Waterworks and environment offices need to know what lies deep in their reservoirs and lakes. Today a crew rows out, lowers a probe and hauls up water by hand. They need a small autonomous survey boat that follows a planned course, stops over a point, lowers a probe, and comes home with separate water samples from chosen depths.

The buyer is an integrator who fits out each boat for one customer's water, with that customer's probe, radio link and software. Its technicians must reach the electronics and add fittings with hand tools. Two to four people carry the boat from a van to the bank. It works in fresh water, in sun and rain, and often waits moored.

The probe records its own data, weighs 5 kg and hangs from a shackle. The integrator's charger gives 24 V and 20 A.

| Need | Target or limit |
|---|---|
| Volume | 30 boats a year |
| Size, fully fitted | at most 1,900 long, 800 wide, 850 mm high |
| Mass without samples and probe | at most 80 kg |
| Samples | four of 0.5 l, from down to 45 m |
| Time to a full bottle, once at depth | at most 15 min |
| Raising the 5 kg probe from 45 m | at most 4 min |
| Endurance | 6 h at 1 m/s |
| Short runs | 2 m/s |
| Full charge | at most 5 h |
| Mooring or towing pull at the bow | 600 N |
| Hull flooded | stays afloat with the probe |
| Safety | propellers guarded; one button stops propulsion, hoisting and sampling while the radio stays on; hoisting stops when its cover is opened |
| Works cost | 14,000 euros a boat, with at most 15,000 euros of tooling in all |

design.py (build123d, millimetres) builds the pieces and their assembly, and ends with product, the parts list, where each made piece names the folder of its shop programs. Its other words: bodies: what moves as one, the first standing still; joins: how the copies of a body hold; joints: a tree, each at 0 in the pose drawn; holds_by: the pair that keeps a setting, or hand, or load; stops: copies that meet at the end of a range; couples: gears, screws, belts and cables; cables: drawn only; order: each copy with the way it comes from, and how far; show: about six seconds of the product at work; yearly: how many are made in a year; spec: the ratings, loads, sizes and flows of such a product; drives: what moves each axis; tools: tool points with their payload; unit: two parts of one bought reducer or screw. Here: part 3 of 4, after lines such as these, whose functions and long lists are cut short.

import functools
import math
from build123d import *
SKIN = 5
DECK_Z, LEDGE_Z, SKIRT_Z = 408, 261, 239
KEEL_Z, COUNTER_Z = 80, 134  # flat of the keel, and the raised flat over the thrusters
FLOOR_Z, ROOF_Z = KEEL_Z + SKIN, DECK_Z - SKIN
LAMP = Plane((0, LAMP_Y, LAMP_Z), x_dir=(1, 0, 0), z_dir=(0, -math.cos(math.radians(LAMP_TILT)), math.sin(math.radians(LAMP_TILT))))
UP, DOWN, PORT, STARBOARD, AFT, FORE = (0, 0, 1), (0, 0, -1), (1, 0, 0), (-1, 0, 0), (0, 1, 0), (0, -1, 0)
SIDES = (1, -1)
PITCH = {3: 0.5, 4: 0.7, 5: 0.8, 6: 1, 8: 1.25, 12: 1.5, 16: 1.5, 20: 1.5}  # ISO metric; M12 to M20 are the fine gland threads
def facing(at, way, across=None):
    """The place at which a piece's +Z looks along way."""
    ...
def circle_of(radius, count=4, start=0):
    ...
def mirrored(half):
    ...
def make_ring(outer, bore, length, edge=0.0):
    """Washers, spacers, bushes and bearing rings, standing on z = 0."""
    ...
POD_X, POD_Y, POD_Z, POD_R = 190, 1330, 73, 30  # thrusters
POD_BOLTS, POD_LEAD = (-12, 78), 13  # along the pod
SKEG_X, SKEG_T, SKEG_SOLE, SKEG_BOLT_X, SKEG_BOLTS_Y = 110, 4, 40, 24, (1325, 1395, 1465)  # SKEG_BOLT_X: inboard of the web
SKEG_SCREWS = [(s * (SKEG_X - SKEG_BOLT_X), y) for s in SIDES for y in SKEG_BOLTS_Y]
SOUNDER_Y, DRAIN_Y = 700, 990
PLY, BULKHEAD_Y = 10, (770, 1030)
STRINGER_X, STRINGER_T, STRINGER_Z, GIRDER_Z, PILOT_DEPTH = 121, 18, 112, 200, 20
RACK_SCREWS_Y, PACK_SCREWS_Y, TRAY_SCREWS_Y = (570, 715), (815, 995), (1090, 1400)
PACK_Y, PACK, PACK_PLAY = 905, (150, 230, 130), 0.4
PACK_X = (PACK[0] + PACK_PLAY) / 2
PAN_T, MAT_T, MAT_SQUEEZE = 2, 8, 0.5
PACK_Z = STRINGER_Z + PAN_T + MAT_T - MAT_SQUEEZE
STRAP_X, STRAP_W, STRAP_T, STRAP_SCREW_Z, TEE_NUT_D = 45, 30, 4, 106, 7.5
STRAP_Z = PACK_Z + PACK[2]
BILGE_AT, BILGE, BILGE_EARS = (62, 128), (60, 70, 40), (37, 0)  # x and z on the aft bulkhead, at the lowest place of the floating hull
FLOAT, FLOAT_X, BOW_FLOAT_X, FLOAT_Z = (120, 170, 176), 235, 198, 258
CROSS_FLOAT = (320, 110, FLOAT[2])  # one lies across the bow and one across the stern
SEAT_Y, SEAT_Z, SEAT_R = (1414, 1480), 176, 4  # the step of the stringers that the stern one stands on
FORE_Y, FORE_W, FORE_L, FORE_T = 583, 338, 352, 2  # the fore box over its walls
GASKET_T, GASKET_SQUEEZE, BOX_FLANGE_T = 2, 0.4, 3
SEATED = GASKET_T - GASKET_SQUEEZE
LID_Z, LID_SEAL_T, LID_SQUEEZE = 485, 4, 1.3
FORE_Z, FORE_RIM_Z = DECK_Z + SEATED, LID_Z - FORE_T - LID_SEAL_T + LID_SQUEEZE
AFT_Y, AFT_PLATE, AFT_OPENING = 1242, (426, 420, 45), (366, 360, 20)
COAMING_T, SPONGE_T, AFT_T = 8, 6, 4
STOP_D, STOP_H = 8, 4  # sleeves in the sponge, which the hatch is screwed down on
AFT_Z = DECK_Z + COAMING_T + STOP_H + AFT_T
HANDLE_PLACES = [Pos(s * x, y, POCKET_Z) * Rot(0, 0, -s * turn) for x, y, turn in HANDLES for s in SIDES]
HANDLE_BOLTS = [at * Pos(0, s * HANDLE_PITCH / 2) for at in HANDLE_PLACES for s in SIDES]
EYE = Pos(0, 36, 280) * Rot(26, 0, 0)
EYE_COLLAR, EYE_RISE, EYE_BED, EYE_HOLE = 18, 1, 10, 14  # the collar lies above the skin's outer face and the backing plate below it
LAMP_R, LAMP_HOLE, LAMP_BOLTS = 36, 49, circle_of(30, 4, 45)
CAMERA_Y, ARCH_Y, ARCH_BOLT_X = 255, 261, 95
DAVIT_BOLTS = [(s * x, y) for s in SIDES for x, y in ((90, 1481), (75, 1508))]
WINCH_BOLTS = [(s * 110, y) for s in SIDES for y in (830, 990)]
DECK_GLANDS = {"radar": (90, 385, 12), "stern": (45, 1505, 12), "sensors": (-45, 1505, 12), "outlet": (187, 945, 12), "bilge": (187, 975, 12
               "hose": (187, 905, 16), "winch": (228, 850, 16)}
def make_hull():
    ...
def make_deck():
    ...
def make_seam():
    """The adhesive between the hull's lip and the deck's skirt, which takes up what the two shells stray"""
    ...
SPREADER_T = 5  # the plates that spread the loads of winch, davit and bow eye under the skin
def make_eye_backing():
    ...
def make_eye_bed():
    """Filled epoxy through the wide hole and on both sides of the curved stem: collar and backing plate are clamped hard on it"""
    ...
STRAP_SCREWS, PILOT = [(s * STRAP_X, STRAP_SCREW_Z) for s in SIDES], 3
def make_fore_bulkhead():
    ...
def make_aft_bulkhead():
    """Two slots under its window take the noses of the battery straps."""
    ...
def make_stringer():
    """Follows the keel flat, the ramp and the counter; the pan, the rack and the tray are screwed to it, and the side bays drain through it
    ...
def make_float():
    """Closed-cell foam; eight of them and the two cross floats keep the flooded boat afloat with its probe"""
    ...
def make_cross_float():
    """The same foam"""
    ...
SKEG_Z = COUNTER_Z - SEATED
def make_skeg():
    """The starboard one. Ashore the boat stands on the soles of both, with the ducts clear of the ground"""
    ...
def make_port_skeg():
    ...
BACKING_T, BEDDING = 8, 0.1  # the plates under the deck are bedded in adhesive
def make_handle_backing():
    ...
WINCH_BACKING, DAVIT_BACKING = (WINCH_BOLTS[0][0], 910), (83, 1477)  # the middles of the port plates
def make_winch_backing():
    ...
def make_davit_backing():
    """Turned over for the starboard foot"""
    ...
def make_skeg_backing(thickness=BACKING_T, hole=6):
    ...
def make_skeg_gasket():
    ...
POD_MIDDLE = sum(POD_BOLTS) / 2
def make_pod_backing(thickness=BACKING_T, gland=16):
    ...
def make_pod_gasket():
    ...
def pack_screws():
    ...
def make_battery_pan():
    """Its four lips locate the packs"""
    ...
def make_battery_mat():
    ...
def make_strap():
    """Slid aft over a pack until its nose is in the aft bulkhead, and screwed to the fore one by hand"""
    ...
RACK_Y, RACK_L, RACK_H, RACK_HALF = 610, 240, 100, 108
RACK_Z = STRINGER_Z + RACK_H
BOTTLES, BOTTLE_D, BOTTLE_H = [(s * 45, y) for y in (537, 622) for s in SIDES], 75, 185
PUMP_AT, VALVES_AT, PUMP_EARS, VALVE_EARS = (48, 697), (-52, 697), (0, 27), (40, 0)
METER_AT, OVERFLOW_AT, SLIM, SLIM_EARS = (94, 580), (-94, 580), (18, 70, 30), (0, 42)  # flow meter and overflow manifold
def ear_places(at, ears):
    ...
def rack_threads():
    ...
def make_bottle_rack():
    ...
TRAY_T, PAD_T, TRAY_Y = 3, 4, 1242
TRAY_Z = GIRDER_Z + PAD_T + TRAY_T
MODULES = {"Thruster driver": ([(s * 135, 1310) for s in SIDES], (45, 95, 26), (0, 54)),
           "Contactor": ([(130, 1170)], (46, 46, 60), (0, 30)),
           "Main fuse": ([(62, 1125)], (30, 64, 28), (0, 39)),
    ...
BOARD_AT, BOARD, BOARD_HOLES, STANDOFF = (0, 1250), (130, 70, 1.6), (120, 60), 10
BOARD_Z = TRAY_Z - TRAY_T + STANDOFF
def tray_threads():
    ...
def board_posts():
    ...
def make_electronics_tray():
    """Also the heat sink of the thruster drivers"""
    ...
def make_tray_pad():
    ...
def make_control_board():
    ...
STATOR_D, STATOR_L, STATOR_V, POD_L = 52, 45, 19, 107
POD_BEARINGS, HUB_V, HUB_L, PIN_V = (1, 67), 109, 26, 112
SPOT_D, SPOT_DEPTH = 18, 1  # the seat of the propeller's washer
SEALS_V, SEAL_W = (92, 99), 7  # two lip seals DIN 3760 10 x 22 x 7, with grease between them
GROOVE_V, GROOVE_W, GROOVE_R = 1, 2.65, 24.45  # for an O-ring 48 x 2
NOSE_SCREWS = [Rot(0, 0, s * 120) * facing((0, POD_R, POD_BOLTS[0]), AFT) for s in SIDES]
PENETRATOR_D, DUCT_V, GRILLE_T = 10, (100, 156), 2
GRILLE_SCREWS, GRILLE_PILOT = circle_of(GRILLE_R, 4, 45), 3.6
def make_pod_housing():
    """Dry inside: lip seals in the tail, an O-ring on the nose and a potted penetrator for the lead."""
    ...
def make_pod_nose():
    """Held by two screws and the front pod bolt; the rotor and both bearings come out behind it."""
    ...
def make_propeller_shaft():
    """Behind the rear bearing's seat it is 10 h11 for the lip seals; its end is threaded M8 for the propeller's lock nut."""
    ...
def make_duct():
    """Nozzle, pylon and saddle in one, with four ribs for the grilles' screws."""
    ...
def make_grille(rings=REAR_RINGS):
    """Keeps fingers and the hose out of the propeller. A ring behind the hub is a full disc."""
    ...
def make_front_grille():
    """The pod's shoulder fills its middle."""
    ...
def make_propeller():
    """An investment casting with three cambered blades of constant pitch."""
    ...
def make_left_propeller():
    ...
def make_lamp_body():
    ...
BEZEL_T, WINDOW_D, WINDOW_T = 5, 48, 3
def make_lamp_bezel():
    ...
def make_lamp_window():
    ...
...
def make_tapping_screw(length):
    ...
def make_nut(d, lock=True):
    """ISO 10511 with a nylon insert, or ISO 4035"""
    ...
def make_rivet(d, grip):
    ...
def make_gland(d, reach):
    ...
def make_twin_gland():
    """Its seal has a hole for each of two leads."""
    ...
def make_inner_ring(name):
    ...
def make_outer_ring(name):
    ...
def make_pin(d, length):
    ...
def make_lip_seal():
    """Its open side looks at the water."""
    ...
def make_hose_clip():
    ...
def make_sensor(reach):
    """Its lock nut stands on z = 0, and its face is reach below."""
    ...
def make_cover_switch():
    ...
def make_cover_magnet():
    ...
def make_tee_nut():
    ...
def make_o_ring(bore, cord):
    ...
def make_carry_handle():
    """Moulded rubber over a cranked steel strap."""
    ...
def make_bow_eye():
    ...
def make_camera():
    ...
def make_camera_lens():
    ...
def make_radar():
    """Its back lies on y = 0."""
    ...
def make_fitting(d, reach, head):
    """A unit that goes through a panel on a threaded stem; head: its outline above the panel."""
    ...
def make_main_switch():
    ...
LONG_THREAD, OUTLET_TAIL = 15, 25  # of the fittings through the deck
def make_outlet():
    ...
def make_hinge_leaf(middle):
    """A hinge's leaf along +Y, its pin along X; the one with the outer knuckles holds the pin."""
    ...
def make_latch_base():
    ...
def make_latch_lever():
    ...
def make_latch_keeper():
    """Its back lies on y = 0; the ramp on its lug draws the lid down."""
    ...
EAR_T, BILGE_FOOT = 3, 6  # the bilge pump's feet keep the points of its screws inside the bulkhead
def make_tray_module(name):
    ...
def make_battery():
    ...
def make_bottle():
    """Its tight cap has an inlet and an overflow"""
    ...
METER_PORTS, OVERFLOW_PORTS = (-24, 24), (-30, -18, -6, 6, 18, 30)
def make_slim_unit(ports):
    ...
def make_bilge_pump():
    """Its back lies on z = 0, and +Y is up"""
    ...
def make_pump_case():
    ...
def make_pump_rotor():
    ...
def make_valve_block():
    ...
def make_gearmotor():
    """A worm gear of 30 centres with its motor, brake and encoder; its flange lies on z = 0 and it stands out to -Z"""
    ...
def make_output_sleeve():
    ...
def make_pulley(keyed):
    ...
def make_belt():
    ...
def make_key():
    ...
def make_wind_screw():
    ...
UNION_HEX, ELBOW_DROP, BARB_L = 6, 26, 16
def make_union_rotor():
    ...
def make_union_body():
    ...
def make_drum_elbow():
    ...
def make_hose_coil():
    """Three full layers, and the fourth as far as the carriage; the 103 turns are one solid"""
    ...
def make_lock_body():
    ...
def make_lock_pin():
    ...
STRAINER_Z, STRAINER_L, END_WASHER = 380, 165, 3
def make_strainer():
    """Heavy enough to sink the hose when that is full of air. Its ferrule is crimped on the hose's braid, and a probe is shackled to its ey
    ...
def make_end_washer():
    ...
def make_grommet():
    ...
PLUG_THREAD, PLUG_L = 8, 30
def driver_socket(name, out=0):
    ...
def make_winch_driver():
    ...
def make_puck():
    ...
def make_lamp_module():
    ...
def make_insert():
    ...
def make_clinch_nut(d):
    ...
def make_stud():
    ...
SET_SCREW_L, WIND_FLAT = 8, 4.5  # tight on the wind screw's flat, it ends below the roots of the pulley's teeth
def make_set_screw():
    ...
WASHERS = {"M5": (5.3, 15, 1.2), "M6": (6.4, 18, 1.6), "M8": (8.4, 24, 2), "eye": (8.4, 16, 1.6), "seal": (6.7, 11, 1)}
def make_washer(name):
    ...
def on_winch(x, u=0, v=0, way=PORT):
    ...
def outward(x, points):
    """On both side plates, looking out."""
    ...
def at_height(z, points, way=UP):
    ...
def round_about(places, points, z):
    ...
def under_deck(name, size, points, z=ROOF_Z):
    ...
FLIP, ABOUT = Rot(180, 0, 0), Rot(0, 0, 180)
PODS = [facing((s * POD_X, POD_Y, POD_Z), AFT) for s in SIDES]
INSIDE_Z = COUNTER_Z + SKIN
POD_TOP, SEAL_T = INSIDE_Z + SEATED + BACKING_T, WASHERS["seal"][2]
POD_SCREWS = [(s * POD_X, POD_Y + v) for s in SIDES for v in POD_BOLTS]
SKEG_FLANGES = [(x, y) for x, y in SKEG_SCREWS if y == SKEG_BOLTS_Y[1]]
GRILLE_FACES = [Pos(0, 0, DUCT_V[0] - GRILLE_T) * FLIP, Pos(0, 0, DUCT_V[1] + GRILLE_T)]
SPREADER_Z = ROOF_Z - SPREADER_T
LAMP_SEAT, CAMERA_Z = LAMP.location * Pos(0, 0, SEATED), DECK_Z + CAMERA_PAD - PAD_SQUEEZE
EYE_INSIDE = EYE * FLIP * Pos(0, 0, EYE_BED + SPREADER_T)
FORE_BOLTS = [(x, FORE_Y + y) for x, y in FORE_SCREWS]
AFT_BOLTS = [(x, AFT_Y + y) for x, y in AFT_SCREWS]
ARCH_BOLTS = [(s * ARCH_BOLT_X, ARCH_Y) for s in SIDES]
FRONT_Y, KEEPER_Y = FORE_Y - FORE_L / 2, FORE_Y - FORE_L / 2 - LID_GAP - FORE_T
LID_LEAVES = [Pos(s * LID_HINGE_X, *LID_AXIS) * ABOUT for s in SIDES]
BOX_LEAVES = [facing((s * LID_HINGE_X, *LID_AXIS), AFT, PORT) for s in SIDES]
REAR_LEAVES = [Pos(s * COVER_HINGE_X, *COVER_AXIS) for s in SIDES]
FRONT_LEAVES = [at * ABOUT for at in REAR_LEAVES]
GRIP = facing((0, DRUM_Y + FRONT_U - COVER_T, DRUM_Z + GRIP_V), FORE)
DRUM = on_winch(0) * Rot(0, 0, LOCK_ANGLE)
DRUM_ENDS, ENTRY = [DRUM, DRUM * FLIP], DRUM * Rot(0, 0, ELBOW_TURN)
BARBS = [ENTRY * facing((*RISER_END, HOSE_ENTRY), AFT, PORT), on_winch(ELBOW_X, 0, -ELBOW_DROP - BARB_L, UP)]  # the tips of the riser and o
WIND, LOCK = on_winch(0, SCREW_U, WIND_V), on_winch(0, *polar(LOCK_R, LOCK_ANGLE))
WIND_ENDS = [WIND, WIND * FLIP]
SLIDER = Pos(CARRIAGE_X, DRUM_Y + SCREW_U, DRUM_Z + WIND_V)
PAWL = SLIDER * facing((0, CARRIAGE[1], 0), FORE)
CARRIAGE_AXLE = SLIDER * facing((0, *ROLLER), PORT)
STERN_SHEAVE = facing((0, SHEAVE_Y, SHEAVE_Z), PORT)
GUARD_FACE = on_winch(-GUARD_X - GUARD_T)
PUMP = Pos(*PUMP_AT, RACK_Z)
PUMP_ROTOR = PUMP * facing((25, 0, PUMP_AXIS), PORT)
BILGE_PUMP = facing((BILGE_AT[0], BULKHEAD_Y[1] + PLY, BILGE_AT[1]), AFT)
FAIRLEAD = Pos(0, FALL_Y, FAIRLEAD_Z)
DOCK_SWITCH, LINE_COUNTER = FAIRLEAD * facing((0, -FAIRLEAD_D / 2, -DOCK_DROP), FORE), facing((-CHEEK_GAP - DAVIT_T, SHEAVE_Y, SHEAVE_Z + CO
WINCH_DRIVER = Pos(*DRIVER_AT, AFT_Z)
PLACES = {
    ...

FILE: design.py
    "Stringer": [Pos(s * STRINGER_X, 0, 0) for s in SIDES],
    "Fore bulkhead": [facing((0, BULKHEAD_Y[0] + PLY, 0), FORE)],
    "Aft bulkhead": [facing((0, BULKHEAD_Y[1] + PLY, 0), FORE)],
    "Float": [Pos(s * FLOAT_X, y, FLOAT_Z) for y in (BULKHEAD_Y[0] - FLOAT[1] / 2, BULKHEAD_Y[0] + PLY + FLOAT[1] / 2, BULKHEAD_Y[1] + PLY + FLOAT[1] / 2) for s in SIDES]
    + [Pos(s * BOW_FLOAT_X, BULKHEAD_Y[0] - 1.5 * FLOAT[1], FLOAT_Z) for s in SIDES],
    "Cross float": [Pos(0, BULKHEAD_Y[0] - 2 * FLOAT[1] - CROSS_FLOAT[1] / 2, FLOAT_Z), Pos(0, SEAT_Y[0] + SEAT_R + CROSS_FLOAT[1] / 2, SEAT_Z + CROSS_FLOAT[2] / 2)],
    "Skeg": [Pos(-SKEG_X, SKEG_BOLTS_Y[1], SKEG_Z)], "Port skeg": [Pos(SKEG_X, SKEG_BOLTS_Y[1], SKEG_Z)],
    "Skeg gasket": at_height(SKEG_Z - GASKET_SQUEEZE / 2, SKEG_FLANGES), "Skeg backing": at_height(INSIDE_Z, SKEG_FLANGES),
    "Skeg washer": at_height(SKEG_Z - SKEG_T, SKEG_SCREWS, DOWN), "Skeg screw": at_height(SKEG_Z - SKEG_T - SEAL_T, SKEG_SCREWS, DOWN),
    "Echo sounder": [facing((0, SOUNDER_Y, KEEL_Z), DOWN)],
    "Drain plug": [Pos(0, DRAIN_Y, FLOOR_Z)],
    "Bottom nut": [Pos(0, SOUNDER_Y, FLOOR_Z), facing((0, DRAIN_Y, KEEL_Z), DOWN)],

    "Pod housing": PODS, "Pod nose": PODS, "Duct": PODS, "Propeller shaft": PODS, "Right propeller": PODS[1:], "Left propeller": PODS[:1],
    "Thruster stator": round_about(PODS, [(0, 0)], STATOR_V),
    "Thruster rotor": round_about(PODS, [(0, 0)], STATOR_V),
    "Pod bearing outer": [at * Pos(0, 0, v) for at in PODS for v in POD_BEARINGS],
    "Pod bearing inner": [at * Pos(0, 0, v) for at in PODS for v in POD_BEARINGS],
    "Shaft seal": [at * Pos(0, 0, v) for at in PODS for v in SEALS_V],
    "Nose seal": round_about(PODS, [(0, 0)], GROOVE_V + GROOVE_W / 2), "Nose screw": [at * screw for at in PODS for screw in NOSE_SCREWS],
    "Penetrator": [at * facing((0, STATOR_D / 2 + 0.1, POD_LEAD), AFT) for at in PODS],
    "Front grille": round_about(PODS, [(0, 0)], DUCT_V[0] - GRILLE_T), "Rear grille": round_about(PODS, [(0, 0)], DUCT_V[1]),
    "Grille screw": round_about([at * face for at in PODS for face in GRILLE_FACES], GRILLE_SCREWS, 0),
    "Drive pin": [at * facing((-10, 0, PIN_V), PORT) for at in PODS],
    "Propeller washer": round_about(PODS, [(0, 0)], HUB_V + HUB_L - SPOT_DEPTH),
    "Propeller nut": round_about(PODS, [(0, 0)], HUB_V + HUB_L - SPOT_DEPTH + 1.6),
    "Pod gasket": [Pos(s * POD_X, POD_Y + POD_MIDDLE, INSIDE_Z - GASKET_SQUEEZE / 2) for s in SIDES],
    "Pod backing": [Pos(s * POD_X, POD_Y + POD_MIDDLE, INSIDE_Z + SEATED) for s in SIDES],
    "Pod washer": at_height(POD_TOP, POD_SCREWS), "Pod bolt": at_height(POD_TOP + SEAL_T, POD_SCREWS),
    "Pod gland": at_height(POD_TOP, [(s * POD_X, POD_Y + POD_LEAD) for s in SIDES]),

    "Battery pan": [Pos(0, PACK_Y, STRINGER_Z)],
    "Pan screw": at_height(STRINGER_Z + PAN_T, [(x, PACK_Y + y) for x, y in pack_screws()]),
    "Battery mat": [Pos(0, PACK_Y, STRINGER_Z + PAN_T)],
    "Battery": [Pos(s * PACK_X, PACK_Y, PACK_Z) for s in SIDES],
    "Battery strap": [Pos(s * STRAP_X, BULKHEAD_Y[0], STRAP_Z) for s in SIDES],
    "Strap screw": [facing((x, BULKHEAD_Y[0] - STRAP_T, z), FORE) for x, z in STRAP_SCREWS], "Strap nut": [facing((x, BULKHEAD_Y[0] + PLY, z), AFT) for x, z in STRAP_SCREWS],
    "Bilge pump": [BILGE_PUMP], "Bilge screw": round_about([BILGE_PUMP], ear_places((0, 0), BILGE_EARS), BILGE_FOOT),
    "Bottle rack": [Pos(0, RACK_Y, STRINGER_Z)],
    "Rack screw": at_height(STRINGER_Z + PAN_T, [(s * STRINGER_X, y) for s in SIDES for y in RACK_SCREWS_Y]),
    "Bottle": at_height(FLOOR_Z, BOTTLES),
    "Pump": [PUMP], "Pump rotor": [PUMP_ROTOR], "Valve block": [Pos(*VALVES_AT, RACK_Z)],
    "Flow meter": [Pos(*METER_AT, RACK_Z)], "Overflow manifold": [Pos(*OVERFLOW_AT, RACK_Z)],
    "Rack nut": at_height(RACK_Z - PAN_T, [(x, RACK_Y + y) for x, y in rack_threads()], DOWN),
    "Sampler screw": at_height(RACK_Z + EAR_T, [(x, RACK_Y + y) for x, y in rack_threads()]),
    "Tray pad": at_height(GIRDER_Z, [(s * STRINGER_X, y) for s in SIDES for y in TRAY_SCREWS_Y]),
    "Tray screw": at_height(TRAY_Z, [(s * STRINGER_X, y) for s in SIDES for y in TRAY_SCREWS_Y]),
    "Electronics tray": [Pos(0, TRAY_Y, TRAY_Z - TRAY_T)],
    **{name: at_height(TRAY_Z, places) for name, (places, _, _) in MODULES.items()},
    "Tray nut": at_height(TRAY_Z - TRAY_T, [(x, TRAY_Y + y) for x, y in tray_threads()], DOWN),
    "Module screw": at_height(TRAY_Z + EAR_T, [(x, TRAY_Y + y) for x, y in tray_threads()]),
    "Standoff": at_height(TRAY_Z - TRAY_T, board_posts()),
    "Control board": [Pos(*BOARD_AT, BOARD_Z)],
    "Board screw": at_height(BOARD_Z + BOARD[2], board_posts()),

    "Carry handle": [at if at.position.X > 0 else at * ABOUT for at in HANDLE_PLACES],
    "Handle backing": round_about(HANDLE_PLACES, [(0, 0)], -SKIN - BEDDING - BACKING_T),
    "Handle screw": round_about(HANDLE_BOLTS, [(0, 0)], 6),
    "Bow eye": [EYE * Pos(0, 0, EYE_RISE)], "Eye bed": [EYE], "Eye backing": [EYE_INSIDE * FLIP],
    "Eye washer": [EYE_INSIDE], "Eye nut": [EYE_INSIDE * Pos(0, 0, WASHERS["eye"][2])],
    "Lamp gasket": [LAMP.location * Pos(0, 0, -GASKET_SQUEEZE / 2)],
    "Lamp body": [LAMP_SEAT],
    "Lamp module": [LAMP_SEAT * Pos(0, 0, -10)],
    "Lamp seal": [LAMP_SEAT * Pos(0, 0, 2.25)],
    "Lamp window": [LAMP_SEAT * Pos(0, 0, 3)],
    "Lamp bezel": [LAMP_SEAT * Pos(0, 0, 3)],
    "Lamp ring": [LAMP.location * Pos(0, 0, -SKIN - BEDDING - BACKING_T)],
    "Lamp screw": round_about([LAMP_SEAT], LAMP_BOLTS, 3 + BEZEL_T),
    "Camera pad": [Pos(0, CAMERA_Y, DECK_Z - PAD_SQUEEZE / 2)],
    "Camera": [Pos(0, CAMERA_Y, CAMERA_Z)], "Camera lens": [Pos(0, CAMERA_Y, CAMERA_Z)],
    "Camera nut": at_height(ROOF_Z, [(0, CAMERA_Y)], DOWN),
    "Radar arch": [Pos(0, ARCH_Y, DECK_Z)],
    "Arch screw": at_height(DECK_Z + ARCH_T, ARCH_BOLTS), **under_deck("Arch", "M5", ARCH_BOLTS),
    "Radar": [Pos(0, ARCH_Y + ARCH_TAB, BOW_RADAR_Z), Pos(0, DAVIT_END, STERN_RADAR_Z) * FLIP],
    "Radar screw": [facing((s * RADAR_SCREWS, y, z), way) for y, z, way in ((ARCH_Y + ARCH_TAB + ARCH_T, BOW_RADAR_Z, AFT), (DAVIT_END - DAVIT_T, STERN_RADAR_Z, FORE)) for s in SIDES],
    "Small gland": at_height(DECK_Z, [DECK_GLANDS[name] for name in ("radar", "stern")]), "Twin gland": at_height(DECK_Z, [DECK_GLANDS["sensors"]]),
    "Large gland": at_height(DECK_Z, [DECK_GLANDS["hose"], DECK_GLANDS["winch"]]),
    "Flush outlet": at_height(DECK_Z, [DECK_GLANDS["outlet"]]), "Bilge outlet": at_height(DECK_Z, [DECK_GLANDS["bilge"]]),
    **{f"Gland nut M{d}": at_height(ROOF_Z, [p for p in DECK_GLANDS.values() if p[2] == d], DOWN) for d in (12, 16)},

    "Box gasket": [Pos(0, FORE_Y, DECK_Z - GASKET_SQUEEZE / 2)], "Box flange": [Pos(0, FORE_Y, FORE_Z)],
    "Box front": [facing((0, FRONT_Y, WALL_Z), AFT)], "Box rear": [facing((0, FRONT_Y + FORE_L, WALL_Z), FORE)],
    "Box screw": at_height(WALL_Z, FORE_BOLTS), **under_deck("Box", "M5", FORE_BOLTS),
    "Fore lid": [Pos(0, FORE_Y, LID_Z)], "Lid seal": [Pos(0, FORE_Y, LID_Z - FORE_T - LID_SEAL_T)],
    "Lid hinge fixed": BOX_LEAVES, "Lid hinge moving": LID_LEAVES,
    "Box rivet": round_about(BOX_LEAVES, HINGE_HOLES, HINGE_T - HINGE_RISE),
    "Lid rivet": round_about(LID_LEAVES, HINGE_HOLES, HINGE_T - HINGE_RISE),
    "Latch base": [Pos(0, FRONT_Y, 0)], "Latch lever": [Pos(0, FRONT_Y, 0)], "Latch keeper": [Pos(0, KEEPER_Y, KEEPER_Z)],
    "Latch rivet": [facing((0, FRONT_Y - HINGE_T, z), FORE) for z in LATCH_RIVETS_Z],
    "Keeper rivet": [facing((s * KEEPER_RIVETS, KEEPER_Y - HINGE_T, KEEPER_Z), FORE) for s in SIDES],
    "Fore antenna": [Pos(0, PUCK_Y, LID_Z)], "Antenna nut": at_height(LID_Z - FORE_T, [(0, PUCK_Y)], DOWN),

    "Coaming": [Pos(0, AFT_Y, DECK_Z)], "Insert": at_height(DECK_Z + COAMING_T, AFT_BOLTS),
    "Aft gasket": [Pos(0, AFT_Y, DECK_Z + COAMING_T - (SPONGE_T - STOP_H) / 2)], "Aft deck": [Pos(0, AFT_Y, AFT_Z - AFT_T)],
    "Hatch stop": at_height(DECK_Z + COAMING_T, AFT_BOLTS), "Hatch screw": at_height(AFT_Z, AFT_BOLTS),
    "Winch driver": [WINCH_DRIVER], "Driver plug": [WINCH_DRIVER * facing(driver_socket(name), STARBOARD) for name in SOCKETS],
    "Driver stud": at_height(AFT_Z - AFT_T, driver_studs()), "Driver nut": at_height(AFT_Z + EAR_T, driver_studs()),
    **{name: at_height(AFT_Z, places) for name, places in AFT_FITTINGS.items()},
    **{f"Panel nut M{d}": at_height(AFT_Z - AFT_T, [p for p in sum(AFT_FITTINGS.values(), []) if p[2] == d], DOWN) for d in (12, 16, 20)},

    "Davit": [Pos(0, 0, DECK_Z)],
    "Davit screw": at_height(DECK_Z + DAVIT_T, DAVIT_BOLTS), **under_deck("Davit", "M6", DAVIT_BOLTS, SPREADER_Z),
    "Davit backing": [facing((s * DAVIT_BACKING[0], DAVIT_BACKING[1], SPREADER_Z + SPREADER_T / 2), (0, 0, s), (s, 0, 0)) for s in SIDES],
    "Cheek": [Pos(0, SHEAVE_Y, SHEAVE_Z)], "Starboard cheek": [Pos(0, SHEAVE_Y, SHEAVE_Z)],
    "Cheek screw": at_height(DECK_Z + DAVIT_H, CHEEK_SCREWS),
    "Fairlead": [FAIRLEAD], "Fairlead screw": round_about([FAIRLEAD * FLIP], [(s * CHEEK_SCREW_X, 0) for s in SIDES], FAIRLEAD_GRIP),
    "Docking switch": [DOCK_SWITCH], "Line counter": [LINE_COUNTER], "Counter pin": round_about([STERN_SHEAVE], circle_of(COUNT_R), COUNT_SINK - SHEAVE_W / 2),
    "Stern sheave": [STERN_SHEAVE], "Sheave": [CARRIAGE_AXLE],
    "Sheave bush": round_about([STERN_SHEAVE, CARRIAGE_AXLE], [(0, 0)], -CHEEK_GAP),
    "Sheave bolt": [STERN_SHEAVE * FLIP * Pos(0, 0, CHEEK_GAP + DAVIT_T)], "Sheave nut": [STERN_SHEAVE * Pos(0, 0, CHEEK_GAP + DAVIT_T)],
    "Strainer": [Pos(0, FALL_Y, STRAINER_Z)],

    "Winch base": [Pos(0, 0, DECK_Z)],
    "Clinch nut": [at * FLIP for at in outward(PLATE_X - BASE_T, FOOT_SCREWS)],
    "Cover nut": [facing((x, DRUM_Y + REAR_U - BASE_T, COVER_FOOT_Z), FORE) for x in COVER_SCREWS_X],
    "Grommet": [facing((PLATE_X - BASE_T, DECK_GLANDS["winch"][1], LEAD_Z), PORT), *[facing((x, DRUM_Y + REAR_U - BASE_T, REAR_LEAD_Z), AFT) for x in REAR_LEADS.values()]],
    "Winch bolt": at_height(DECK_Z + BASE_T, WINCH_BOLTS), **under_deck("Winch", "M8", WINCH_BOLTS, SPREADER_Z),
    "Winch backing": at_height(SPREADER_Z, mirrored([WINCH_BACKING])),
    "Port plate": [on_winch(PLATE_X)], "Starboard plate": [on_winch(-OUTER_X)],
    "Foot screw": outward(OUTER_X, FOOT_SCREWS),
    "Tie rod": [on_winch(0, u, v) for u, v in TIE_RODS], "Tie rod screw": outward(OUTER_X, TIE_RODS),
    "Tie bar": [Pos(0, DRUM_Y + TIE_BAR[0], DRUM_Z + TIE_BAR[1])], "Tie bar screw": outward(OUTER_X, [TIE_BAR]),
    "Coil guard": [Pos(0, DRUM_Y + COIL_GUARD_AT[0], DRUM_Z + COIL_GUARD_AT[1])], "Coil guard screw": outward(OUTER_X, guard_screws()),
    "Cover switch": [on_winch(PLATE_X, *SWITCH_SCREW)], "Switch screw": [on_winch(OUTER_X, *SWITCH_SCREW)],
    "Cover magnet": [on_winch(PLATE_X - 7, FRONT_U, SWITCH_SCREW[1] + 35, AFT)],
    "Port housing": [on_winch(OUTER_X)], "Starboard housing": [on_winch(-OUTER_X, way=STARBOARD)],
    "Housing screw": [at * Pos(0, 0, FORK_T * (k == 3)) for k, at in enumerate(outward(OUTER_X + HOUSING_T, HUB_BOLTS))],
    "Drum bearing outer": round_about(DRUM_ENDS, [(0, 0)], BEARING_X), "Drum bearing inner": round_about(DRUM_ENDS, [(0, 0)], BEARING_X),
    "Drum core": [ENTRY], "Hose coil": [ENTRY], "Drum elbow": [ENTRY], "Riser": [ENTRY * Pos(0, 0, HOSE_ENTRY)], "Hollow stub": [DRUM], "Drive stub": DRUM_ENDS[1:],
    "Hose end": BARBS, "Hose clip": [at * Pos(0, 0, BARB_L / 2) for at in BARBS],
    "Drum flange": round_about(DRUM_ENDS, [(0, 0)], DRUM_W / 2),
    "Drum stay": round_about([DRUM], STAYS, 0), "Stay screw": round_about(DRUM_ENDS, STAYS, FLANGE_X),
    "Stub screw": round_about(DRUM_ENDS, STUB_BOLTS, FLANGE_X + STUB_T),
    "Union rotor": [DRUM], "Union body": [on_winch(0)], "Union stay": [on_winch(OUTER_X + HOUSING_T)],
    "Key": [DRUM_ENDS[1] * facing((4, 0, (KEY[1] + KEY[2]) / 2), PORT, UP)],
    "Drum pulley": [DRUM_ENDS[1] * Pos(0, 0, PULLEY_X)],
    "Gearmotor output": [DRUM_ENDS[1] * Pos(0, 0, PULLEY_X + PULLEY_W)], "Gearmotor": [GUARD_FACE],
    "Shaft washer": [DRUM_ENDS[1] * Pos(0, 0, SHAFT_END + 0.2)], "Shaft screw": [DRUM_ENDS[1] * Pos(0, 0, SHAFT_END + 0.2 + END_WASHER)],
    "Belt guard": [GUARD_FACE], "Gearmotor screw": round_about([GUARD_FACE], GEARBOX_BOLTS, GUARD_T),
    "Guard spacer": round_about([GUARD_FACE], SPACERS, GUARD_T),
    "Guard screw": [at * FLIP for at in round_about([GUARD_FACE], SPACERS, 0)],
    "Belt": [on_winch(-PULLEY_X - PULLEY_W / 2)],
    "Wind screw": [WIND], "Wind pulley": [WIND * Pos(0, 0, -PULLEY_X - PULLEY_W)],
    "Set screw": [WIND * facing((WIND_FLAT + SET_SCREW_L, 0, -PULLEY_X - PULLEY_W / 2), PORT)],
    "Wind bearing outer": round_about(WIND_ENDS, [(0, 0)], OUTER_X - 7), "Wind bearing inner": round_about(WIND_ENDS, [(0, 0)], OUTER_X - 7),
    "Screw cap": [on_winch(OUTER_X, SCREW_U, WIND_V)], "Drive cap": [on_winch(-OUTER_X, SCREW_U, WIND_V, STARBOARD)],
    "Rod cap": outward(OUTER_X, [(ROD_U, WIND_V)]),
    "Grease screw": [on_winch(OUTER_X + CROWN_H, SCREW_U, WIND_V), *outward(OUTER_X + CROWN_H, [(ROD_U, WIND_V)])],
    "Cap screw": outward(OUTER_X + CAP_T, [(c + u, WIND_V + v) for c in (SCREW_U, ROD_U) for u, v in CAP_BOLTS]),
    "Guide rod": [on_winch(1 - OUTER_X, ROD_U, WIND_V)],
    "Carriage": [SLIDER], "Pawl": [PAWL * FLIP], "Pawl plate": [PAWL],
    "Pawl screw": round_about([PAWL], [(s * PAWL_SCREWS, 0) for s in SIDES], PAWL_PLATE_T),
    "Axle bolt": [CARRIAGE_AXLE * Pos(0, 0, CARRIAGE[0] / 2 - AXLE_POCKETS[0][2])], "Axle nut": [CARRIAGE_AXLE * FLIP * Pos(0, 0, CARRIAGE[0] / 2 - AXLE_POCKETS[1][2])],
    "Lock boss": [LOCK * Pos(0, 0, OUTER_X)], "Lock body": [LOCK], "Lock pin": [LOCK],
    "Rear cover": [Pos(0, DRUM_Y, DRUM_Z)], "Front cover": [Pos(0, DRUM_Y, DRUM_Z)], "Cover grip": [GRIP],
    "Top cover screw": at_height(DRUM_Z + TOP_V + COVER_T, [(x, DRUM_Y + TIE_BAR[0]) for x in COVER_SCREWS_X]),
    "Low cover screw": [facing((x, DRUM_Y + REAR_U + COVER_T, COVER_FOOT_Z), AFT) for x in COVER_SCREWS_X],
    "Cover hinge fixed": REAR_LEAVES, "Cover hinge moving": FRONT_LEAVES,
    "Rear rivet": round_about(REAR_LEAVES, HINGE_HOLES, HINGE_T - HINGE_RISE),
    "Front rivet": round_about(FRONT_LEAVES, HINGE_HOLES, HINGE_T - HINGE_RISE),
    "Grip rivet": round_about([GRIP], GRIP_RIVETS, GRIP_T),
}

def copies(name, piece):
    return [at * piece for at in PLACES[name]]


if __name__ == "__main__":
    assembly = Compound(children=[
        *copies("Hull", make_hull()),  # Hull
        *copies("Deck", make_deck()),  # Deck
        *copies("Seam", make_seam()),  # Seam
        *copies("Stringer", make_stringer()),  # Stringer
        *copies("Fore bulkhead", make_fore_bulkhead()),  # Fore bulkhead
        *copies("Aft bulkhead", make_aft_bulkhead()),  # Aft bulkhead
        *copies("Float", make_float()),  # Float
        *copies("Cross float", make_cross_float()),  # Cross float
        *copies("Skeg", make_skeg()),  # Skeg
        *copies("Port skeg", make_port_skeg()),  # Port skeg
        *copies("Skeg backing", make_skeg_backing()),  # Skeg backing
        *copies("Skeg gasket", make_skeg_gasket()),  # Skeg gasket
        *copies("Skeg washer", make_washer("seal")),  # Skeg washer
        *copies("Skeg screw", make_button_screw(6, 20)),  # Skeg screw
        *copies("Echo sounder", make_fitting(20, 20, [(22, 0), (22, 10, 4)])),  # Echo sounder
        *copies("Drain plug", make_fitting(20, 16, [(17, 0), (14, 1.5)])),  # Drain plug
        *copies("Bottom nut", make_nut(20, lock=False)),  # Bottom nut
        *copies("Pod housing", make_pod_housing()),  # Pod housing
        *copies("Pod nose", make_pod_nose()),  # Pod nose
        *copies("Nose seal", make_o_ring(48, 2)),  # Nose seal
        *copies("Nose screw", make_flat_screw(4, 12)),  # Nose screw
        *copies("Shaft seal", make_lip_seal()),  # Shaft seal
        *copies("Penetrator", make_ring(PENETRATOR_D, 7, 10, 0.5)),  # Penetrator
        *copies("Duct", make_duct()),  # Duct
        *copies("Front grille", make_front_grille()),  # Front grille
        *copies("Rear grille", make_grille()),  # Rear grille
        *copies("Grille screw", make_tapping_screw(16)),  # Grille screw
        *copies("Propeller shaft", make_propeller_shaft()),  # Propeller shaft
        *copies("Right propeller", make_propeller()),  # Right propeller
        *copies("Left propeller", make_left_propeller()),  # Left propeller
        *copies("Thruster stator", make_ring(STATOR_D, 27, STATOR_L)),  # Thruster stator
        *copies("Thruster rotor", make_ring(26, 12.04, STATOR_L)),  # Thruster rotor
        *copies("Pod bearing outer", make_outer_ring("6900")),  # Pod bearing outer
        *copies("Pod bearing inner", make_inner_ring("6900")),  # Pod bearing inner
        *copies("Drive pin", make_pin(3, 20)),  # Drive pin
        *copies("Propeller washer", make_ring(16, 8.4, 1.6)),  # Propeller washer
        *copies("Propeller nut", make_nut(8)),  # Propeller nut
        *copies("Pod backing", make_pod_backing()),  # Pod backing
        *copies("Pod gasket", make_pod_gasket()),  # Pod gasket
        *copies("Pod washer", make_washer("seal")),  # Pod washer
        *copies("Pod bolt", make_cap_screw(6, 60)),  # Pod bolt
        *copies("Pod gland", make_gland(16, 8)),  # Pod gland
        *copies("Battery pan", make_battery_pan()),  # Battery pan
        *copies("Pan screw", make_tapping_screw(16)),  # Pan screw
        *copies("Battery mat", make_battery_mat()),  # Battery mat
        *copies("Battery", make_battery()),  # Battery
        *copies("Battery strap", make_strap()),  # Battery strap
        *copies("Strap nut", make_tee_nut()),  # Strap nut
        *copies("Strap screw", make_fitting(6, 16, [(6, 0), (6, 10), (12, 10), (12, 15, -0.5)])),  # Strap screw
        *copies("Bilge pump", make_bilge_pump()),  # Bilge pump
        *copies("Bilge screw", make_tapping_screw(16)),  # Bilge screw
        *copies("Bottle rack", make_bottle_rack()),  # Bottle rack
        *copies("Rack screw", make_tapping_screw(16)),  # Rack screw
        *copies("Bottle", make_bottle()),  # Bottle
        *copies("Pump", make_pump_case()),  # Pump
        *copies("Pump rotor", make_pump_rotor()),  # Pump rotor
        *copies("Valve block", make_valve_block()),  # Valve block
        *copies("Flow meter", make_slim_unit(METER_PORTS)),  # Flow meter
        *copies("Overflow manifold", make_slim_unit(OVERFLOW_PORTS)),  # Overflow manifold
        *copies("Rack nut", make_clinch_nut(4)),  # Rack nut
        *copies("Sampler screw", make_button_screw(4, 8)),  # Sampler screw
        *copies("Tray pad", make_tray_pad()),  # Tray pad
        *copies("Tray screw", make_tapping_screw(25)),  # Tray screw
        *copies("Electronics tray", make_electronics_tray()),  # Electronics tray
        *copies("Thruster driver", make_tray_module("Thruster driver")),  # Thruster driver
        *copies("Contactor", make_tray_module("Contactor")),  # Contactor
        *copies("Main fuse", make_tray_module("Main fuse")),  # Main fuse
        *copies("Bus bar", make_tray_module("Bus bar")),  # Bus bar
        *copies("Fuse block", make_tray_module("Fuse block")),  # Fuse block
        *copies("Charge diode", make_tray_module("Charge diode")),  # Charge diode
        *copies("Autopilot", make_tray_module("Autopilot")),  # Autopilot
        *copies("Radio", make_tray_module("Radio")),  # Radio
        *copies("Tray nut", make_clinch_nut(4)),  # Tray nut
        *copies("Module screw", make_button_screw(4, 8)),  # Module screw
        *copies("Standoff", make_ring(4.2, 3, STANDOFF)),  # Standoff
        *copies("Control board", make_control_board()),  # Control board
        *copies("Board screw", make_button_screw(3, 6)),  # Board screw
        *copies("Carry handle", make_carry_handle()),  # Carry handle
        *copies("Handle backing", make_handle_backing()),  # Handle backing
        *copies("Handle screw", make_button_screw(6, 20)),  # Handle screw
        *copies("Bow eye", make_bow_eye()),  # Bow eye
        *copies("Eye bed", make_eye_bed()),  # Eye bed
        *copies("Eye backing", make_eye_backing()),  # Eye backing
        *copies("Eye washer", make_washer("eye")),  # Eye washer
        *copies("Eye nut", make_nut(8)),  # Eye nut
        *copies("Lamp body", make_lamp_body()),  # Lamp body
        *copies("Lamp module", make_lamp_module()),  # Lamp module
        *copies("Lamp seal", make_o_ring(40, 2)),  # Lamp seal
        *copies("Lamp window", make_lamp_window()),  # Lamp window
        *copies("Lamp bezel", make_lamp_bezel()),  # Lamp bezel
        *copies("Lamp gasket", make_lamp_gasket()),  # Lamp gasket
        *copies("Lamp ring", make_lamp_ring()),  # Lamp ring
        *copies("Lamp screw", make_flat_screw(4, 20)),  # Lamp screw
        *copies("Camera pad", make_camera_pad()),  # Camera pad
        *copies("Camera", make_camera()),  # Camera
        *copies("Camera lens", make_camera_lens()),  # Camera lens
        *copies("Camera nut", make_nut(20, lock=False)),  # Camera nut
        *copies("Radar arch", make_radar_arch()),  # Radar arch
        *copies("Arch screw", make_button_screw(5, 20)),  # Arch screw
        *copies("Arch washer", make_washer("M5")),  # Arch washer
        *copies("Arch nut", make_nut(5)),  # Arch nut
        *copies("Radar", make_radar()),  # Radar
        *copies("Radar screw", make_button_screw(4, 10)),  # Radar screw
        *copies("Small gland", make_gland(12, LONG_THREAD)),  # Small gland
        *copies("Twin gland", make_twin_gland()),  # Twin gland
        *copies("Large gland", make_gland(16, LONG_THREAD)),  # Large gland
        *copies("Gland nut M12", make_nut(12, lock=False)),  # Gland nut M12
        *copies("Gland nut M16", make_nut(16, lock=False)),  # Gland nut M16
        *copies("Flush outlet", make_outlet()),  # Flush outlet
        *copies("Bilge outlet", make_outlet()),  # Bilge outlet
        *copies("Box gasket", make_box_gasket()),  # Box gasket
        *copies("Box flange", make_box_flange()),  # Box flange
        *copies("Box front", make_box_front()),  # Box front
        *copies("Box rear", make_box_rear()),  # Box rear
        *copies("Box screw", make_button_screw(5, 20)),  # Box screw
        *copies("Box washer", make_washer("M5")),  # Box washer
        *copies("Box nut", make_nut(5)),  # Box nut
        *copies("Fore lid", make_fore_lid()),  # Fore lid
        *copies("Lid seal", make_lid_seal()),  # Lid seal
        *copies("Lid hinge fixed", make_hinge_leaf(middle=False)),  # Lid hinge fixed
        *copies("Lid hinge moving", make_hinge_leaf(middle=True)),  # Lid hinge moving
        *copies("Box rivet", make_rivet(4, 3.5)),  # Box rivet
        *copies("Lid rivet", make_rivet(4, 3.5)),  # Lid rivet
        *copies("Latch base", make_latch_base()),  # Latch base
        *copies("Latch lever", make_latch_lever()),  # Latch lever
        *copies("Latch keeper", make_latch_keeper()),  # Latch keeper
        *copies("Latch rivet", make_rivet(3, 3.5)),  # Latch rivet
        *copies("Keeper rivet", make_rivet(3, 3.5)),  # Keeper rivet
        *copies("Fore antenna", make_puck()),  # Fore antenna
        *copies("Antenna nut", make_nut(12, lock=False)),  # Antenna nut
        *copies("Coaming", make_coaming()),  # Coaming
        *copies("Insert", make_insert()),  # Insert
        *copies("Aft gasket", make_aft_gasket()),  # Aft gasket
        *copies("Aft deck", make_aft_deck()),  # Aft deck
        *copies("Hatch stop", make_ring(STOP_D, 5.3, STOP_H)),  # Hatch stop
        *copies("Hatch screw", make_button_screw(5, 14)),  # Hatch screw
        *copies("Winch driver", make_winch_driver()),  # Winch driver
        *copies("Driver plug", make_fitting(16, PLUG_THREAD, [(10, 0), (10, 14), (8, 14), (8, PLUG_L, 2)])),  # Driver plug
        *copies("Driver stud", make_stud()),  # Driver stud
        *copies("Driver nut", make_nut(4)),  # Driver nut
        *copies("Signal gland", make_gland(12, LONG_THREAD)),  # Signal gland
        *copies("Sensor gland", make_twin_gland()),  # Sensor gland
        *copies("Main switch", make_main_switch()),  # Main switch
        *copies("Stop button", make_fitting(16, 28, [(11, 0), (11, 6), (7, 6), (7, 9), (13, 9), (13, 16, 4)])),  # Stop button
        *copies("Charge socket", make_fitting(20, 18, [(14, 0), (14, 3), (11, 3), (11, 14, 2)])),  # Charge socket
        *copies("Breather", make_fitting(20, 16, [(14, 0), (14, 8, 3)])),  # Breather
        *copies("Radio aerial", make_fitting(12, 12, [(17, 0), (15, 28, 4)])),  # Radio aerial
        *copies("Stub aerial", make_fitting(12, 12, [(9, 0), (9, 4), (7, 4), (7, 20, 3)])),  # Stub aerial
        *copies("Satellite antenna", make_puck()),  # Satellite antenna
        *copies("Panel nut M12", make_nut(12, lock=False)),  # Panel nut M12
        *copies("Panel nut M16", make_nut(16, lock=False)),  # Panel nut M16
        *copies("Panel nut M20", make_nut(20, lock=False)),  # Panel nut M20
        *copies("Davit", make_davit()),  # Davit
        *copies("Davit screw", make_button_screw(6, 25)),  # Davit screw
        *copies("Davit backing", make_davit_backing()),  # Davit backing
        *copies("Davit washer", make_washer("M6")),  # Davit washer
        *copies("Davit nut", make_nut(6)),  # Davit nut
        *copies("Cheek", make_cheek()),  # Cheek
        *copies("Starboard cheek", make_starboard_cheek()),  # Starboard cheek
        *copies("Cheek screw", make_button_screw(4, 8)),  # Cheek screw
        *copies("Fairlead", make_fairlead()),  # Fairlead
        *copies("Fairlead screw", make_cap_screw(4, 25)),  # Fairlead screw
        *copies("Docking switch", make_sensor(DOCK_REACH)),  # Docking switch
        *copies("Line counter", make_sensor(COUNT_REACH)),  # Line counter
        *copies("Stern sheave", make_stern_sheave()),  # Stern sheave
        *copies("Counter pin", make_pin(*COUNT_PIN)),  # Counter pin
        *copies("Sheave", make_sheave()),  # Sheave
        *copies("Sheave bush", make_sheave_bush()),  # Sheave bush
        *copies("Sheave bolt", make_cap_screw(6, 35)),  # Sheave bolt
        *copies("Sheave nut", make_nut(6)),  # Sheave nut
        *copies("Strainer", make_strainer()),  # Strainer
        *copies("Winch base", make_winch_base()),  # Winch base
        *copies("Clinch nut", make_clinch_nut(6)),  # Clinch nut
        *copies("Cover nut", make_clinch_nut(4)),  # Cover nut
        *copies("Grommet", make_grommet()),  # Grommet
        *copies("Winch bolt", make_cap_screw(8, 30)),  # Winch bolt
        *copies("Winch backing", make_winch_backing()),  # Winch backing
        *copies("Winch washer", make_washer("M8")),  # Winch washer
        *copies("Winch nut", make_nut(8)),  # Winch nut
        *copies("Port plate", make_side_plate()),  # Port plate
        *copies("Starboard plate", make_starboard_plate()),  # Starboard plate
        *copies("Foot screw", make_flat_screw(6, 16)),  # Foot screw
        *copies("Tie rod", make_tie_rod()),  # Tie rod
        *copies("Tie rod screw", make_button_screw(6, 16)),  # Tie rod screw
        *copies("Tie bar", make_tie_bar()),  # Tie bar
        *copies("Tie bar screw", make_flat_screw(6, 16)),  # Tie bar screw
        *copies("Coil guard", make_coil_guard()),  # Coil guard
        *copies("Coil guard screw", make_button_screw(3, 12)),  # Coil guard screw
        *copies("Cover switch", make_cover_switch()),  # Cover switch
        *copies("Switch screw", make_button_screw(4, 12)),  # Switch screw
        *copies("Cover magnet", make_cover_magnet()),  # Cover magnet
        *copies("Port housing", make_port_housing()),  # Port housing
        *copies("Starboard housing", make_bearing_housing()),  # Starboard housing
        *copies("Housing screw", make_button_screw(5, 12)),  # Housing screw
        *copies("Drum bearing outer", make_outer_ring("6004")),  # Drum bearing outer
        *copies("Drum bearing inner", make_inner_ring("6004")),  # Drum bearing inner
        *copies("Drum core", make_drum_core()),  # Drum core
        *copies("Hose coil", make_hose_coil()),  # Hose coil
        *copies("Drum elbow", make_drum_elbow()),  # Drum elbow
        *copies("Riser", make_riser()),  # Riser
        *copies("Hose end", make_ring(HOSE_D, RISER_D, BARB_L)),  # Hose end
        *copies("Hose clip", make_hose_clip()),  # Hose clip
        *copies("Hollow stub", make_hollow_stub()),  # Hollow stub
        *copies("Drive stub", make_drive_stub()),  # Drive stub
        *copies("Drum flange", make_drum_flange()),  # Drum flange
        *copies("Drum stay", make_drum_stay()),  # Drum stay
        *copies("Stay screw", make_button_screw(5, 16)),  # Stay screw
        *copies("Stub screw", make_button_screw(5, 12)),  # Stub screw
        *copies("Union rotor", make_union_rotor()),  # Union rotor
        *copies("Union body", make_union_body()),  # Union body
        *copies("Union stay", make_union_stay()),  # Union stay
        *copies("Key", make_key()),  # Key
        *copies("Drum pulley", make_pulley(keyed=True)),  # Drum pulley
        *copies("Gearmotor output", make_output_sleeve()),  # Gearmotor output
        *copies("Gearmotor", make_gearmotor()),  # Gearmotor
        *copies("Shaft washer", make_end_washer()),  # Shaft washer
        *copies("Shaft screw", make_button_screw(5, 12)),  # Shaft screw
        *copies("Belt guard", make_belt_guard()),  # Belt guard
        *copies("Gearmotor screw", make_button_screw(6, 12)),  # Gearmotor screw
        *copies("Guard spacer", make_guard_spacer()),  # Guard spacer
        *copies("Guard screw", make_cap_screw(5, 30)),  # Guard screw
        *copies("Belt", make_belt()),  # Belt
        *copies("Wind screw", make_wind_screw()),  # Wind screw
        *copies("Wind pulley", make_pulley(keyed=False)),  # Wind pulley
        *copies("Set screw", make_set_screw()),  # Set screw
        *copies("Wind bearing outer", make_outer_ring("6800")),  # Wind bearing outer
        *copies("Wind bearing inner", make_inner_ring("6800")),  # Wind bearing inner
        *copies("Screw cap", make_screw_cap()),  # Screw cap
        *copies("Drive cap", make_drive_cap()),  # Drive cap
        *copies("Rod cap", make_rod_cap()),  # Rod cap
        *copies("Cap screw", make_button_screw(4, 8)),  # Cap screw
        *copies("Grease screw", make_button_screw(4, 6)),  # Grease screw
        *copies("Guide rod", make_pin(12, 2 * OUTER_X - 2)),  # Guide rod
        *copies("Carriage", make_carriage()),  # Carriage
        *copies("Pawl", make_pin(11.95, 17.8)),  # Pawl
        *copies("Pawl plate", make_pawl_plate()),  # Pawl plate
        *copies("Pawl screw", make_button_screw(4, 12)),  # Pawl screw
        *copies("Axle bolt", make_cap_screw(6, 45)),  # Axle bolt
        *copies("Axle nut", make_nut(6)),  # Axle nut
        *copies("Lock boss", make_lock_boss()),  # Lock boss
        *copies("Lock body", make_lock_body()),  # Lock body
        *copies("Lock pin", make_lock_pin()),  # Lock pin
        *copies("Rear cover", make_rear_cover()),  # Rear cover
        *copies("Front cover", make_front_cover()),  # Front cover
        *copies("Cover grip", make_cover_grip()),  # Cover grip
        *copies("Top cover screw", make_button_screw(4, 8)),  # Top cover screw
        *copies("Low cover screw", make_button_screw(4, 8)),  # Low cover screw
        *copies("Cover hinge fixed", make_hinge_leaf(middle=False)),  # Cover hinge fixed
        *copies("Cover hinge moving", make_hinge_leaf(middle=True)),  # Cover hinge moving
        *copies("Rear rivet", make_rivet(4, 3)),  # Rear rivet
        *copies("Front rivet", make_rivet(4, 3)),  # Front rivet
        *copies("Grip rivet", make_rivet(4, 4)),  # Grip rivet
    ])


# ---------------------------------------------------------------- what is made, and what is bought
AL_SHEET, AL_BAR, STAINLESS, ACETAL, EPDM = "aluminium 5052-H32", "aluminium 6061-T6", "stainless steel 316", "acetal (POM)", "rubber EPDM"
ORANGE, RED, BLACK, BARE, PALE = "#ff7418 plastic", "#e2512c paint", "#16161a paint", "aluminium", "#dde6ee plastic"


def male(d, start, end, pitch=None):
    return {"male": True, "d": d, "pitch": pitch or PITCH[d], "from": [0, 0, start], "to": [0, 0, end]}


def female(d, start, end):
    return {"male": False, "d": d, "pitch": PITCH[d], "from": list(start), "to": list(end)}


def fastener(name, finish=STAINLESS):
    return {"bought": name, "finish": finish, "material": STAINLESS}


def unit(name, finish, material, grams, **more):
    return {"bought": name, "finish": finish, "material": material, "grams": grams, **more}


MADE = {
    "Hull": ("ASA", ORANGE),
    "Deck": ("ASA", ORANGE),
    "Stringer": ("plywood", "birch"),
    "Fore bulkhead": ("plywood", "birch"),
    "Aft bulkhead": ("plywood", "birch"),
    "Float": ("foam", "#e8e2c8 plastic"),
    "Cross float": ("foam", "#e8e2c8 plastic"),
    "Skeg": (AL_SHEET, BLACK),
    "Port skeg": (AL_SHEET, BLACK),
    "Skeg backing": (AL_SHEET, BARE),
    "Skeg gasket": (EPDM, "black rubber"),
    "Pod housing": (AL_BAR, BLACK),
    "Pod nose": (AL_BAR, BLACK),
    "Duct": ("PETG", "black plastic"),
    "Front grille": (STAINLESS, STAINLESS),
    "Rear grille": (STAINLESS, STAINLESS),
    "Propeller shaft": (STAINLESS, STAINLESS),
    "Right propeller": ("aluminium A356", BLACK),
    "Left propeller": ("aluminium A356", BLACK),
    "Pod backing": (AL_SHEET, BARE),
    "Pod gasket": (EPDM, "black rubber"),
    "Battery pan": (AL_SHEET, BARE),
    "Battery mat": ("foam", "black rubber"),
    "Battery strap": (AL_SHEET, BARE),
    "Bottle rack": (AL_SHEET, BARE),
    "Tray pad": (EPDM, "black rubber"),
    "Electronics tray": (AL_SHEET, BARE),
    "Control board": ("FR4", "green plastic"),
    "Handle backing": (AL_SHEET, BARE),
    "Eye backing": (AL_SHEET, BARE),
    "Lamp body": (AL_BAR, BARE),
    "Lamp window": ("acrylic", "clear"),
    "Lamp bezel": (AL_BAR, "#3a3032 paint"),
    "Lamp gasket": (EPDM, "black rubber"),
    "Lamp ring": (AL_SHEET, BARE),
    "Camera pad": (EPDM, "black rubber"),
    "Radar arch": (AL_SHEET, BLACK),
    "Box gasket": (EPDM, "black rubber"),
    "Box flange": (AL_SHEET, BLACK),
    "Box front": (AL_SHEET, BLACK),
    "Box rear": (AL_SHEET, BLACK),
    "Fore lid": (AL_SHEET, BLACK),
    "Lid seal": ("foam", "black rubber"),
    "Coaming": ("ABS", "black plastic"),
    "Aft gasket": ("foam", "black rubber"),
    "Aft deck": (AL_SHEET, BLACK),
    "Davit": (STAINLESS, STAINLESS),
    "Davit backing": (AL_SHEET, BARE),
    "Cheek": (STAINLESS, STAINLESS),
    "Starboard cheek": (STAINLESS, STAINLESS),
    "Fairlead": (ACETAL, "black plastic"),
    "Stern sheave": (ACETAL, "white plastic"),
    "Sheave": (ACETAL, "white plastic"),
    "Sheave bush": (STAINLESS, STAINLESS),
    "Winch base": (AL_SHEET, BLACK),
    "Winch backing": (AL_SHEET, BARE),
    "Port plate": (AL_BAR, RED),
    "Starboard plate": (AL_BAR, RED),
    "Tie rod": (AL_BAR, BARE),
    "Tie bar": (AL_BAR, BARE),
    "Coil guard": (AL_BAR, BARE),
    "Union stay": (AL_SHEET, RED),
    "Port housing": (AL_BAR, RED),
    "Starboard housing": (AL_BAR, RED),
    "Drum core": (AL_BAR, BARE),
    "Riser": (STAINLESS, STAINLESS),
    "Hollow stub": (STAINLESS, STAINLESS),
    "Drive stub": (STAINLESS, STAINLESS),
    "Drum flange": (AL_SHEET, BARE),
    "Drum stay": (AL_BAR, BARE),
    "Belt guard": (AL_SHEET, RED),
    "Guard spacer": (AL_BAR, BARE),
    "Screw cap": (AL_BAR, RED),
    "Drive cap": (AL_BAR, RED),
    "Rod cap": (AL_BAR, RED),
    "Carriage": (ACETAL, "black plastic"),
    "Pawl plate": (STAINLESS, STAINLESS),
    "Lock boss": (AL_BAR, RED),
    "Rear cover": (AL_SHEET, RED),
    "Front cover": (AL_SHEET, RED),
    "Cover grip": (AL_SHEET, RED),
}
PIECES = {
    **{name: {"folder": name.lower().replace(" ", "_"), "material": material, "finish": finish} for name, (material, finish) in MADE.items()},
    "Skeg screw": fastener("ISO7380 M6x20"),
    "Bottom nut": fastener("ISO4035 M20x1.5"),
    "Pod bearing outer": {"bought": "BEARING 6900 2RS", "material": "stainless steel 420"},
    "Pod bearing inner": {"bought": "BEARING 6900 2RS", "material": "stainless steel 420"},
    "Drive pin": fastener("ISO2338 3x20"),
    "Propeller washer": fastener("ISO7089 M8"),
    "Propeller nut": fastener("ISO7040 M8"),
    "Pod bolt": fastener("ISO4762 M6x60"),
    "Nose seal": {"bought": "ORING 48x2", "material": "rubber NBR"},
    "Nose screw": fastener("ISO10642 M4x12"),
    "Grille screw": fastener("TAPPING 4.2x16"),
    "Bilge screw": fastener("TAPPING 4.2x16"),
    "Pod gland": {"bought": "GLAND M16"},
    "Pan screw": fastener("TAPPING 4.2x16"),
    "Rack screw": fastener("TAPPING 4.2x16"),
    "Rack nut": fastener("CLINCH M4"),
    "Sampler screw": fastener("ISO7380 M4x8"),
    "Tray screw": fastener("TAPPING 4.2x25"),
    "Tray nut": fastener("CLINCH M4"),
    "Module screw": fastener("ISO7380 M4x8"),
    "Standoff": fastener("STANDOFF M3x10"),
    "Board screw": fastener("ISO7380 M3x6"),
    "Handle screw": fastener("ISO7380 M6x20"),
    "Eye washer": fastener("ISO7089 M8"),
    "Eye nut": fastener("ISO7040 M8"),
    "Lamp seal": {"bought": "ORING 40x2"},
    "Lamp screw": fastener("ISO10642 M4x20", "blackened steel"),
    "Camera nut": fastener("ISO4035 M20x1.5"),
    "Arch screw": fastener("ISO7380 M5x20"),
    "Arch nut": fastener("ISO7040 M5"),
    "Radar screw": fastener("ISO7380 M4x10"),
    "Gland nut M12": fastener("ISO4035 M12x1.5"),
    "Gland nut M16": fastener("ISO4035 M16x1.5"),
    "Box screw": fastener("ISO7380 M5x20"),
    "Box nut": fastener("ISO7040 M5"),
    "Box rivet": fastener("RIVET 4x3.5"),
    "Lid rivet": fastener("RIVET 4x3.5"),
    "Latch rivet": fastener("RIVET 3x3.5"),
    "Keeper rivet": fastener("RIVET 3x3.5"),
    "Antenna nut": fastener("ISO4035 M12x1.5"),
    "Insert": {"bought": "INSERT M5x8"},
    "Hatch screw": fastener("ISO7380 M5x14", "blackened steel"),
    "Driver stud": fastener("STUD M4x14"),
    "Driver nut": fastener("ISO10511 M4"),
    "Panel nut M12": fastener("ISO4035 M12x1.5"),
    "Panel nut M16": fastener("ISO4035 M16x1.5"),
    "Panel nut M20": fastener("ISO4035 M20x1.5"),
    "Davit screw": fastener("ISO7380 M6x25"),
    "Davit nut": fastener("ISO7040 M6"),
    "Cheek screw": fastener("ISO7380 M4x8"),
    "Fairlead screw": fastener("ISO4762 M4x25"),
    "Counter pin": fastener("ISO2338 6x16"),
    "Sheave bolt": fastener("ISO4762 M6x35"),
    "Sheave nut": fastener("ISO7040 M6"),
    "Clinch nut": fastener("CLINCH M6"),
    "Cover nut": fastener("CLINCH M4"),
    "Winch bolt": fastener("ISO4762 M8x30"),
    "Winch nut": fastener("ISO7040 M8"),
    "Foot screw": fastener("ISO10642 M6x16", "blackened steel"),
    "Tie rod screw": fastener("ISO7380 M6x16"),
    "Tie bar screw": fastener("ISO10642 M6x16", "blackened steel"),
    "Coil guard screw": fastener("ISO7380 M3x12"),
    "Switch screw": fastener("ISO7380 M4x12"),
    "Housing screw": fastener("ISO7380 M5x12"),
    "Drum bearing outer": {"bought": "BEARING 6004 2RS", "material": "stainless steel 420"},
    "Drum bearing inner": {"bought": "BEARING 6004 2RS", "material": "stainless steel 420"},
    "Stay screw": fastener("ISO7380 M5x16"),
    "Stub screw": fastener("ISO7380 M5x12"),
    "Shaft screw": fastener("ISO7380 M5x12"),
    "Gearmotor screw": fastener("ISO7380 M6x12"),
    "Guard screw": fastener("ISO4762 M5x30"),
    "Set screw": fastener("ISO4026 M4x8"),
    "Wind bearing outer": {"bought": "BEARING 6800 2RS", "material": "stainless steel 420"},
    "Wind bearing inner": {"bought": "BEARING 6800 2RS", "material": "stainless steel 420"},
    "Cap screw": fastener("ISO7380 M4x8"),
    "Grease screw": fastener("ISO7380 M4x6"),
    "Pawl screw": fastener("ISO7380 M4x12"),
    "Axle bolt": fastener("ISO4762 M6x45"),
    "Axle nut": fastener("ISO7040 M6"),
    "Top cover screw": fastener("ISO7380 M4x8"),
    "Low cover screw": fastener("ISO7380 M4x8"),
    "Rear rivet": fastener("RIVET 4x3"),
    "Front rivet": fastener("RIVET 4x3"),
    "Grip rivet": fastener("RIVET 4x4"),
    "Seam": unit("methacrylate structural adhesive", ORANGE, "resin", 90),
    "Eye bed": unit("filled epoxy resin", "light grey plastic", "resin", 6),
    "Shaft seal": unit("rotary shaft lip seal DIN 3760 10 x 22 x 7 with a stainless spring", "black rubber", "rubber NBR", 3),
    "Penetrator": unit("cable penetrator 10 x 10, potted onto the motor's 7 mm lead", "black plastic", "PA6", 1),
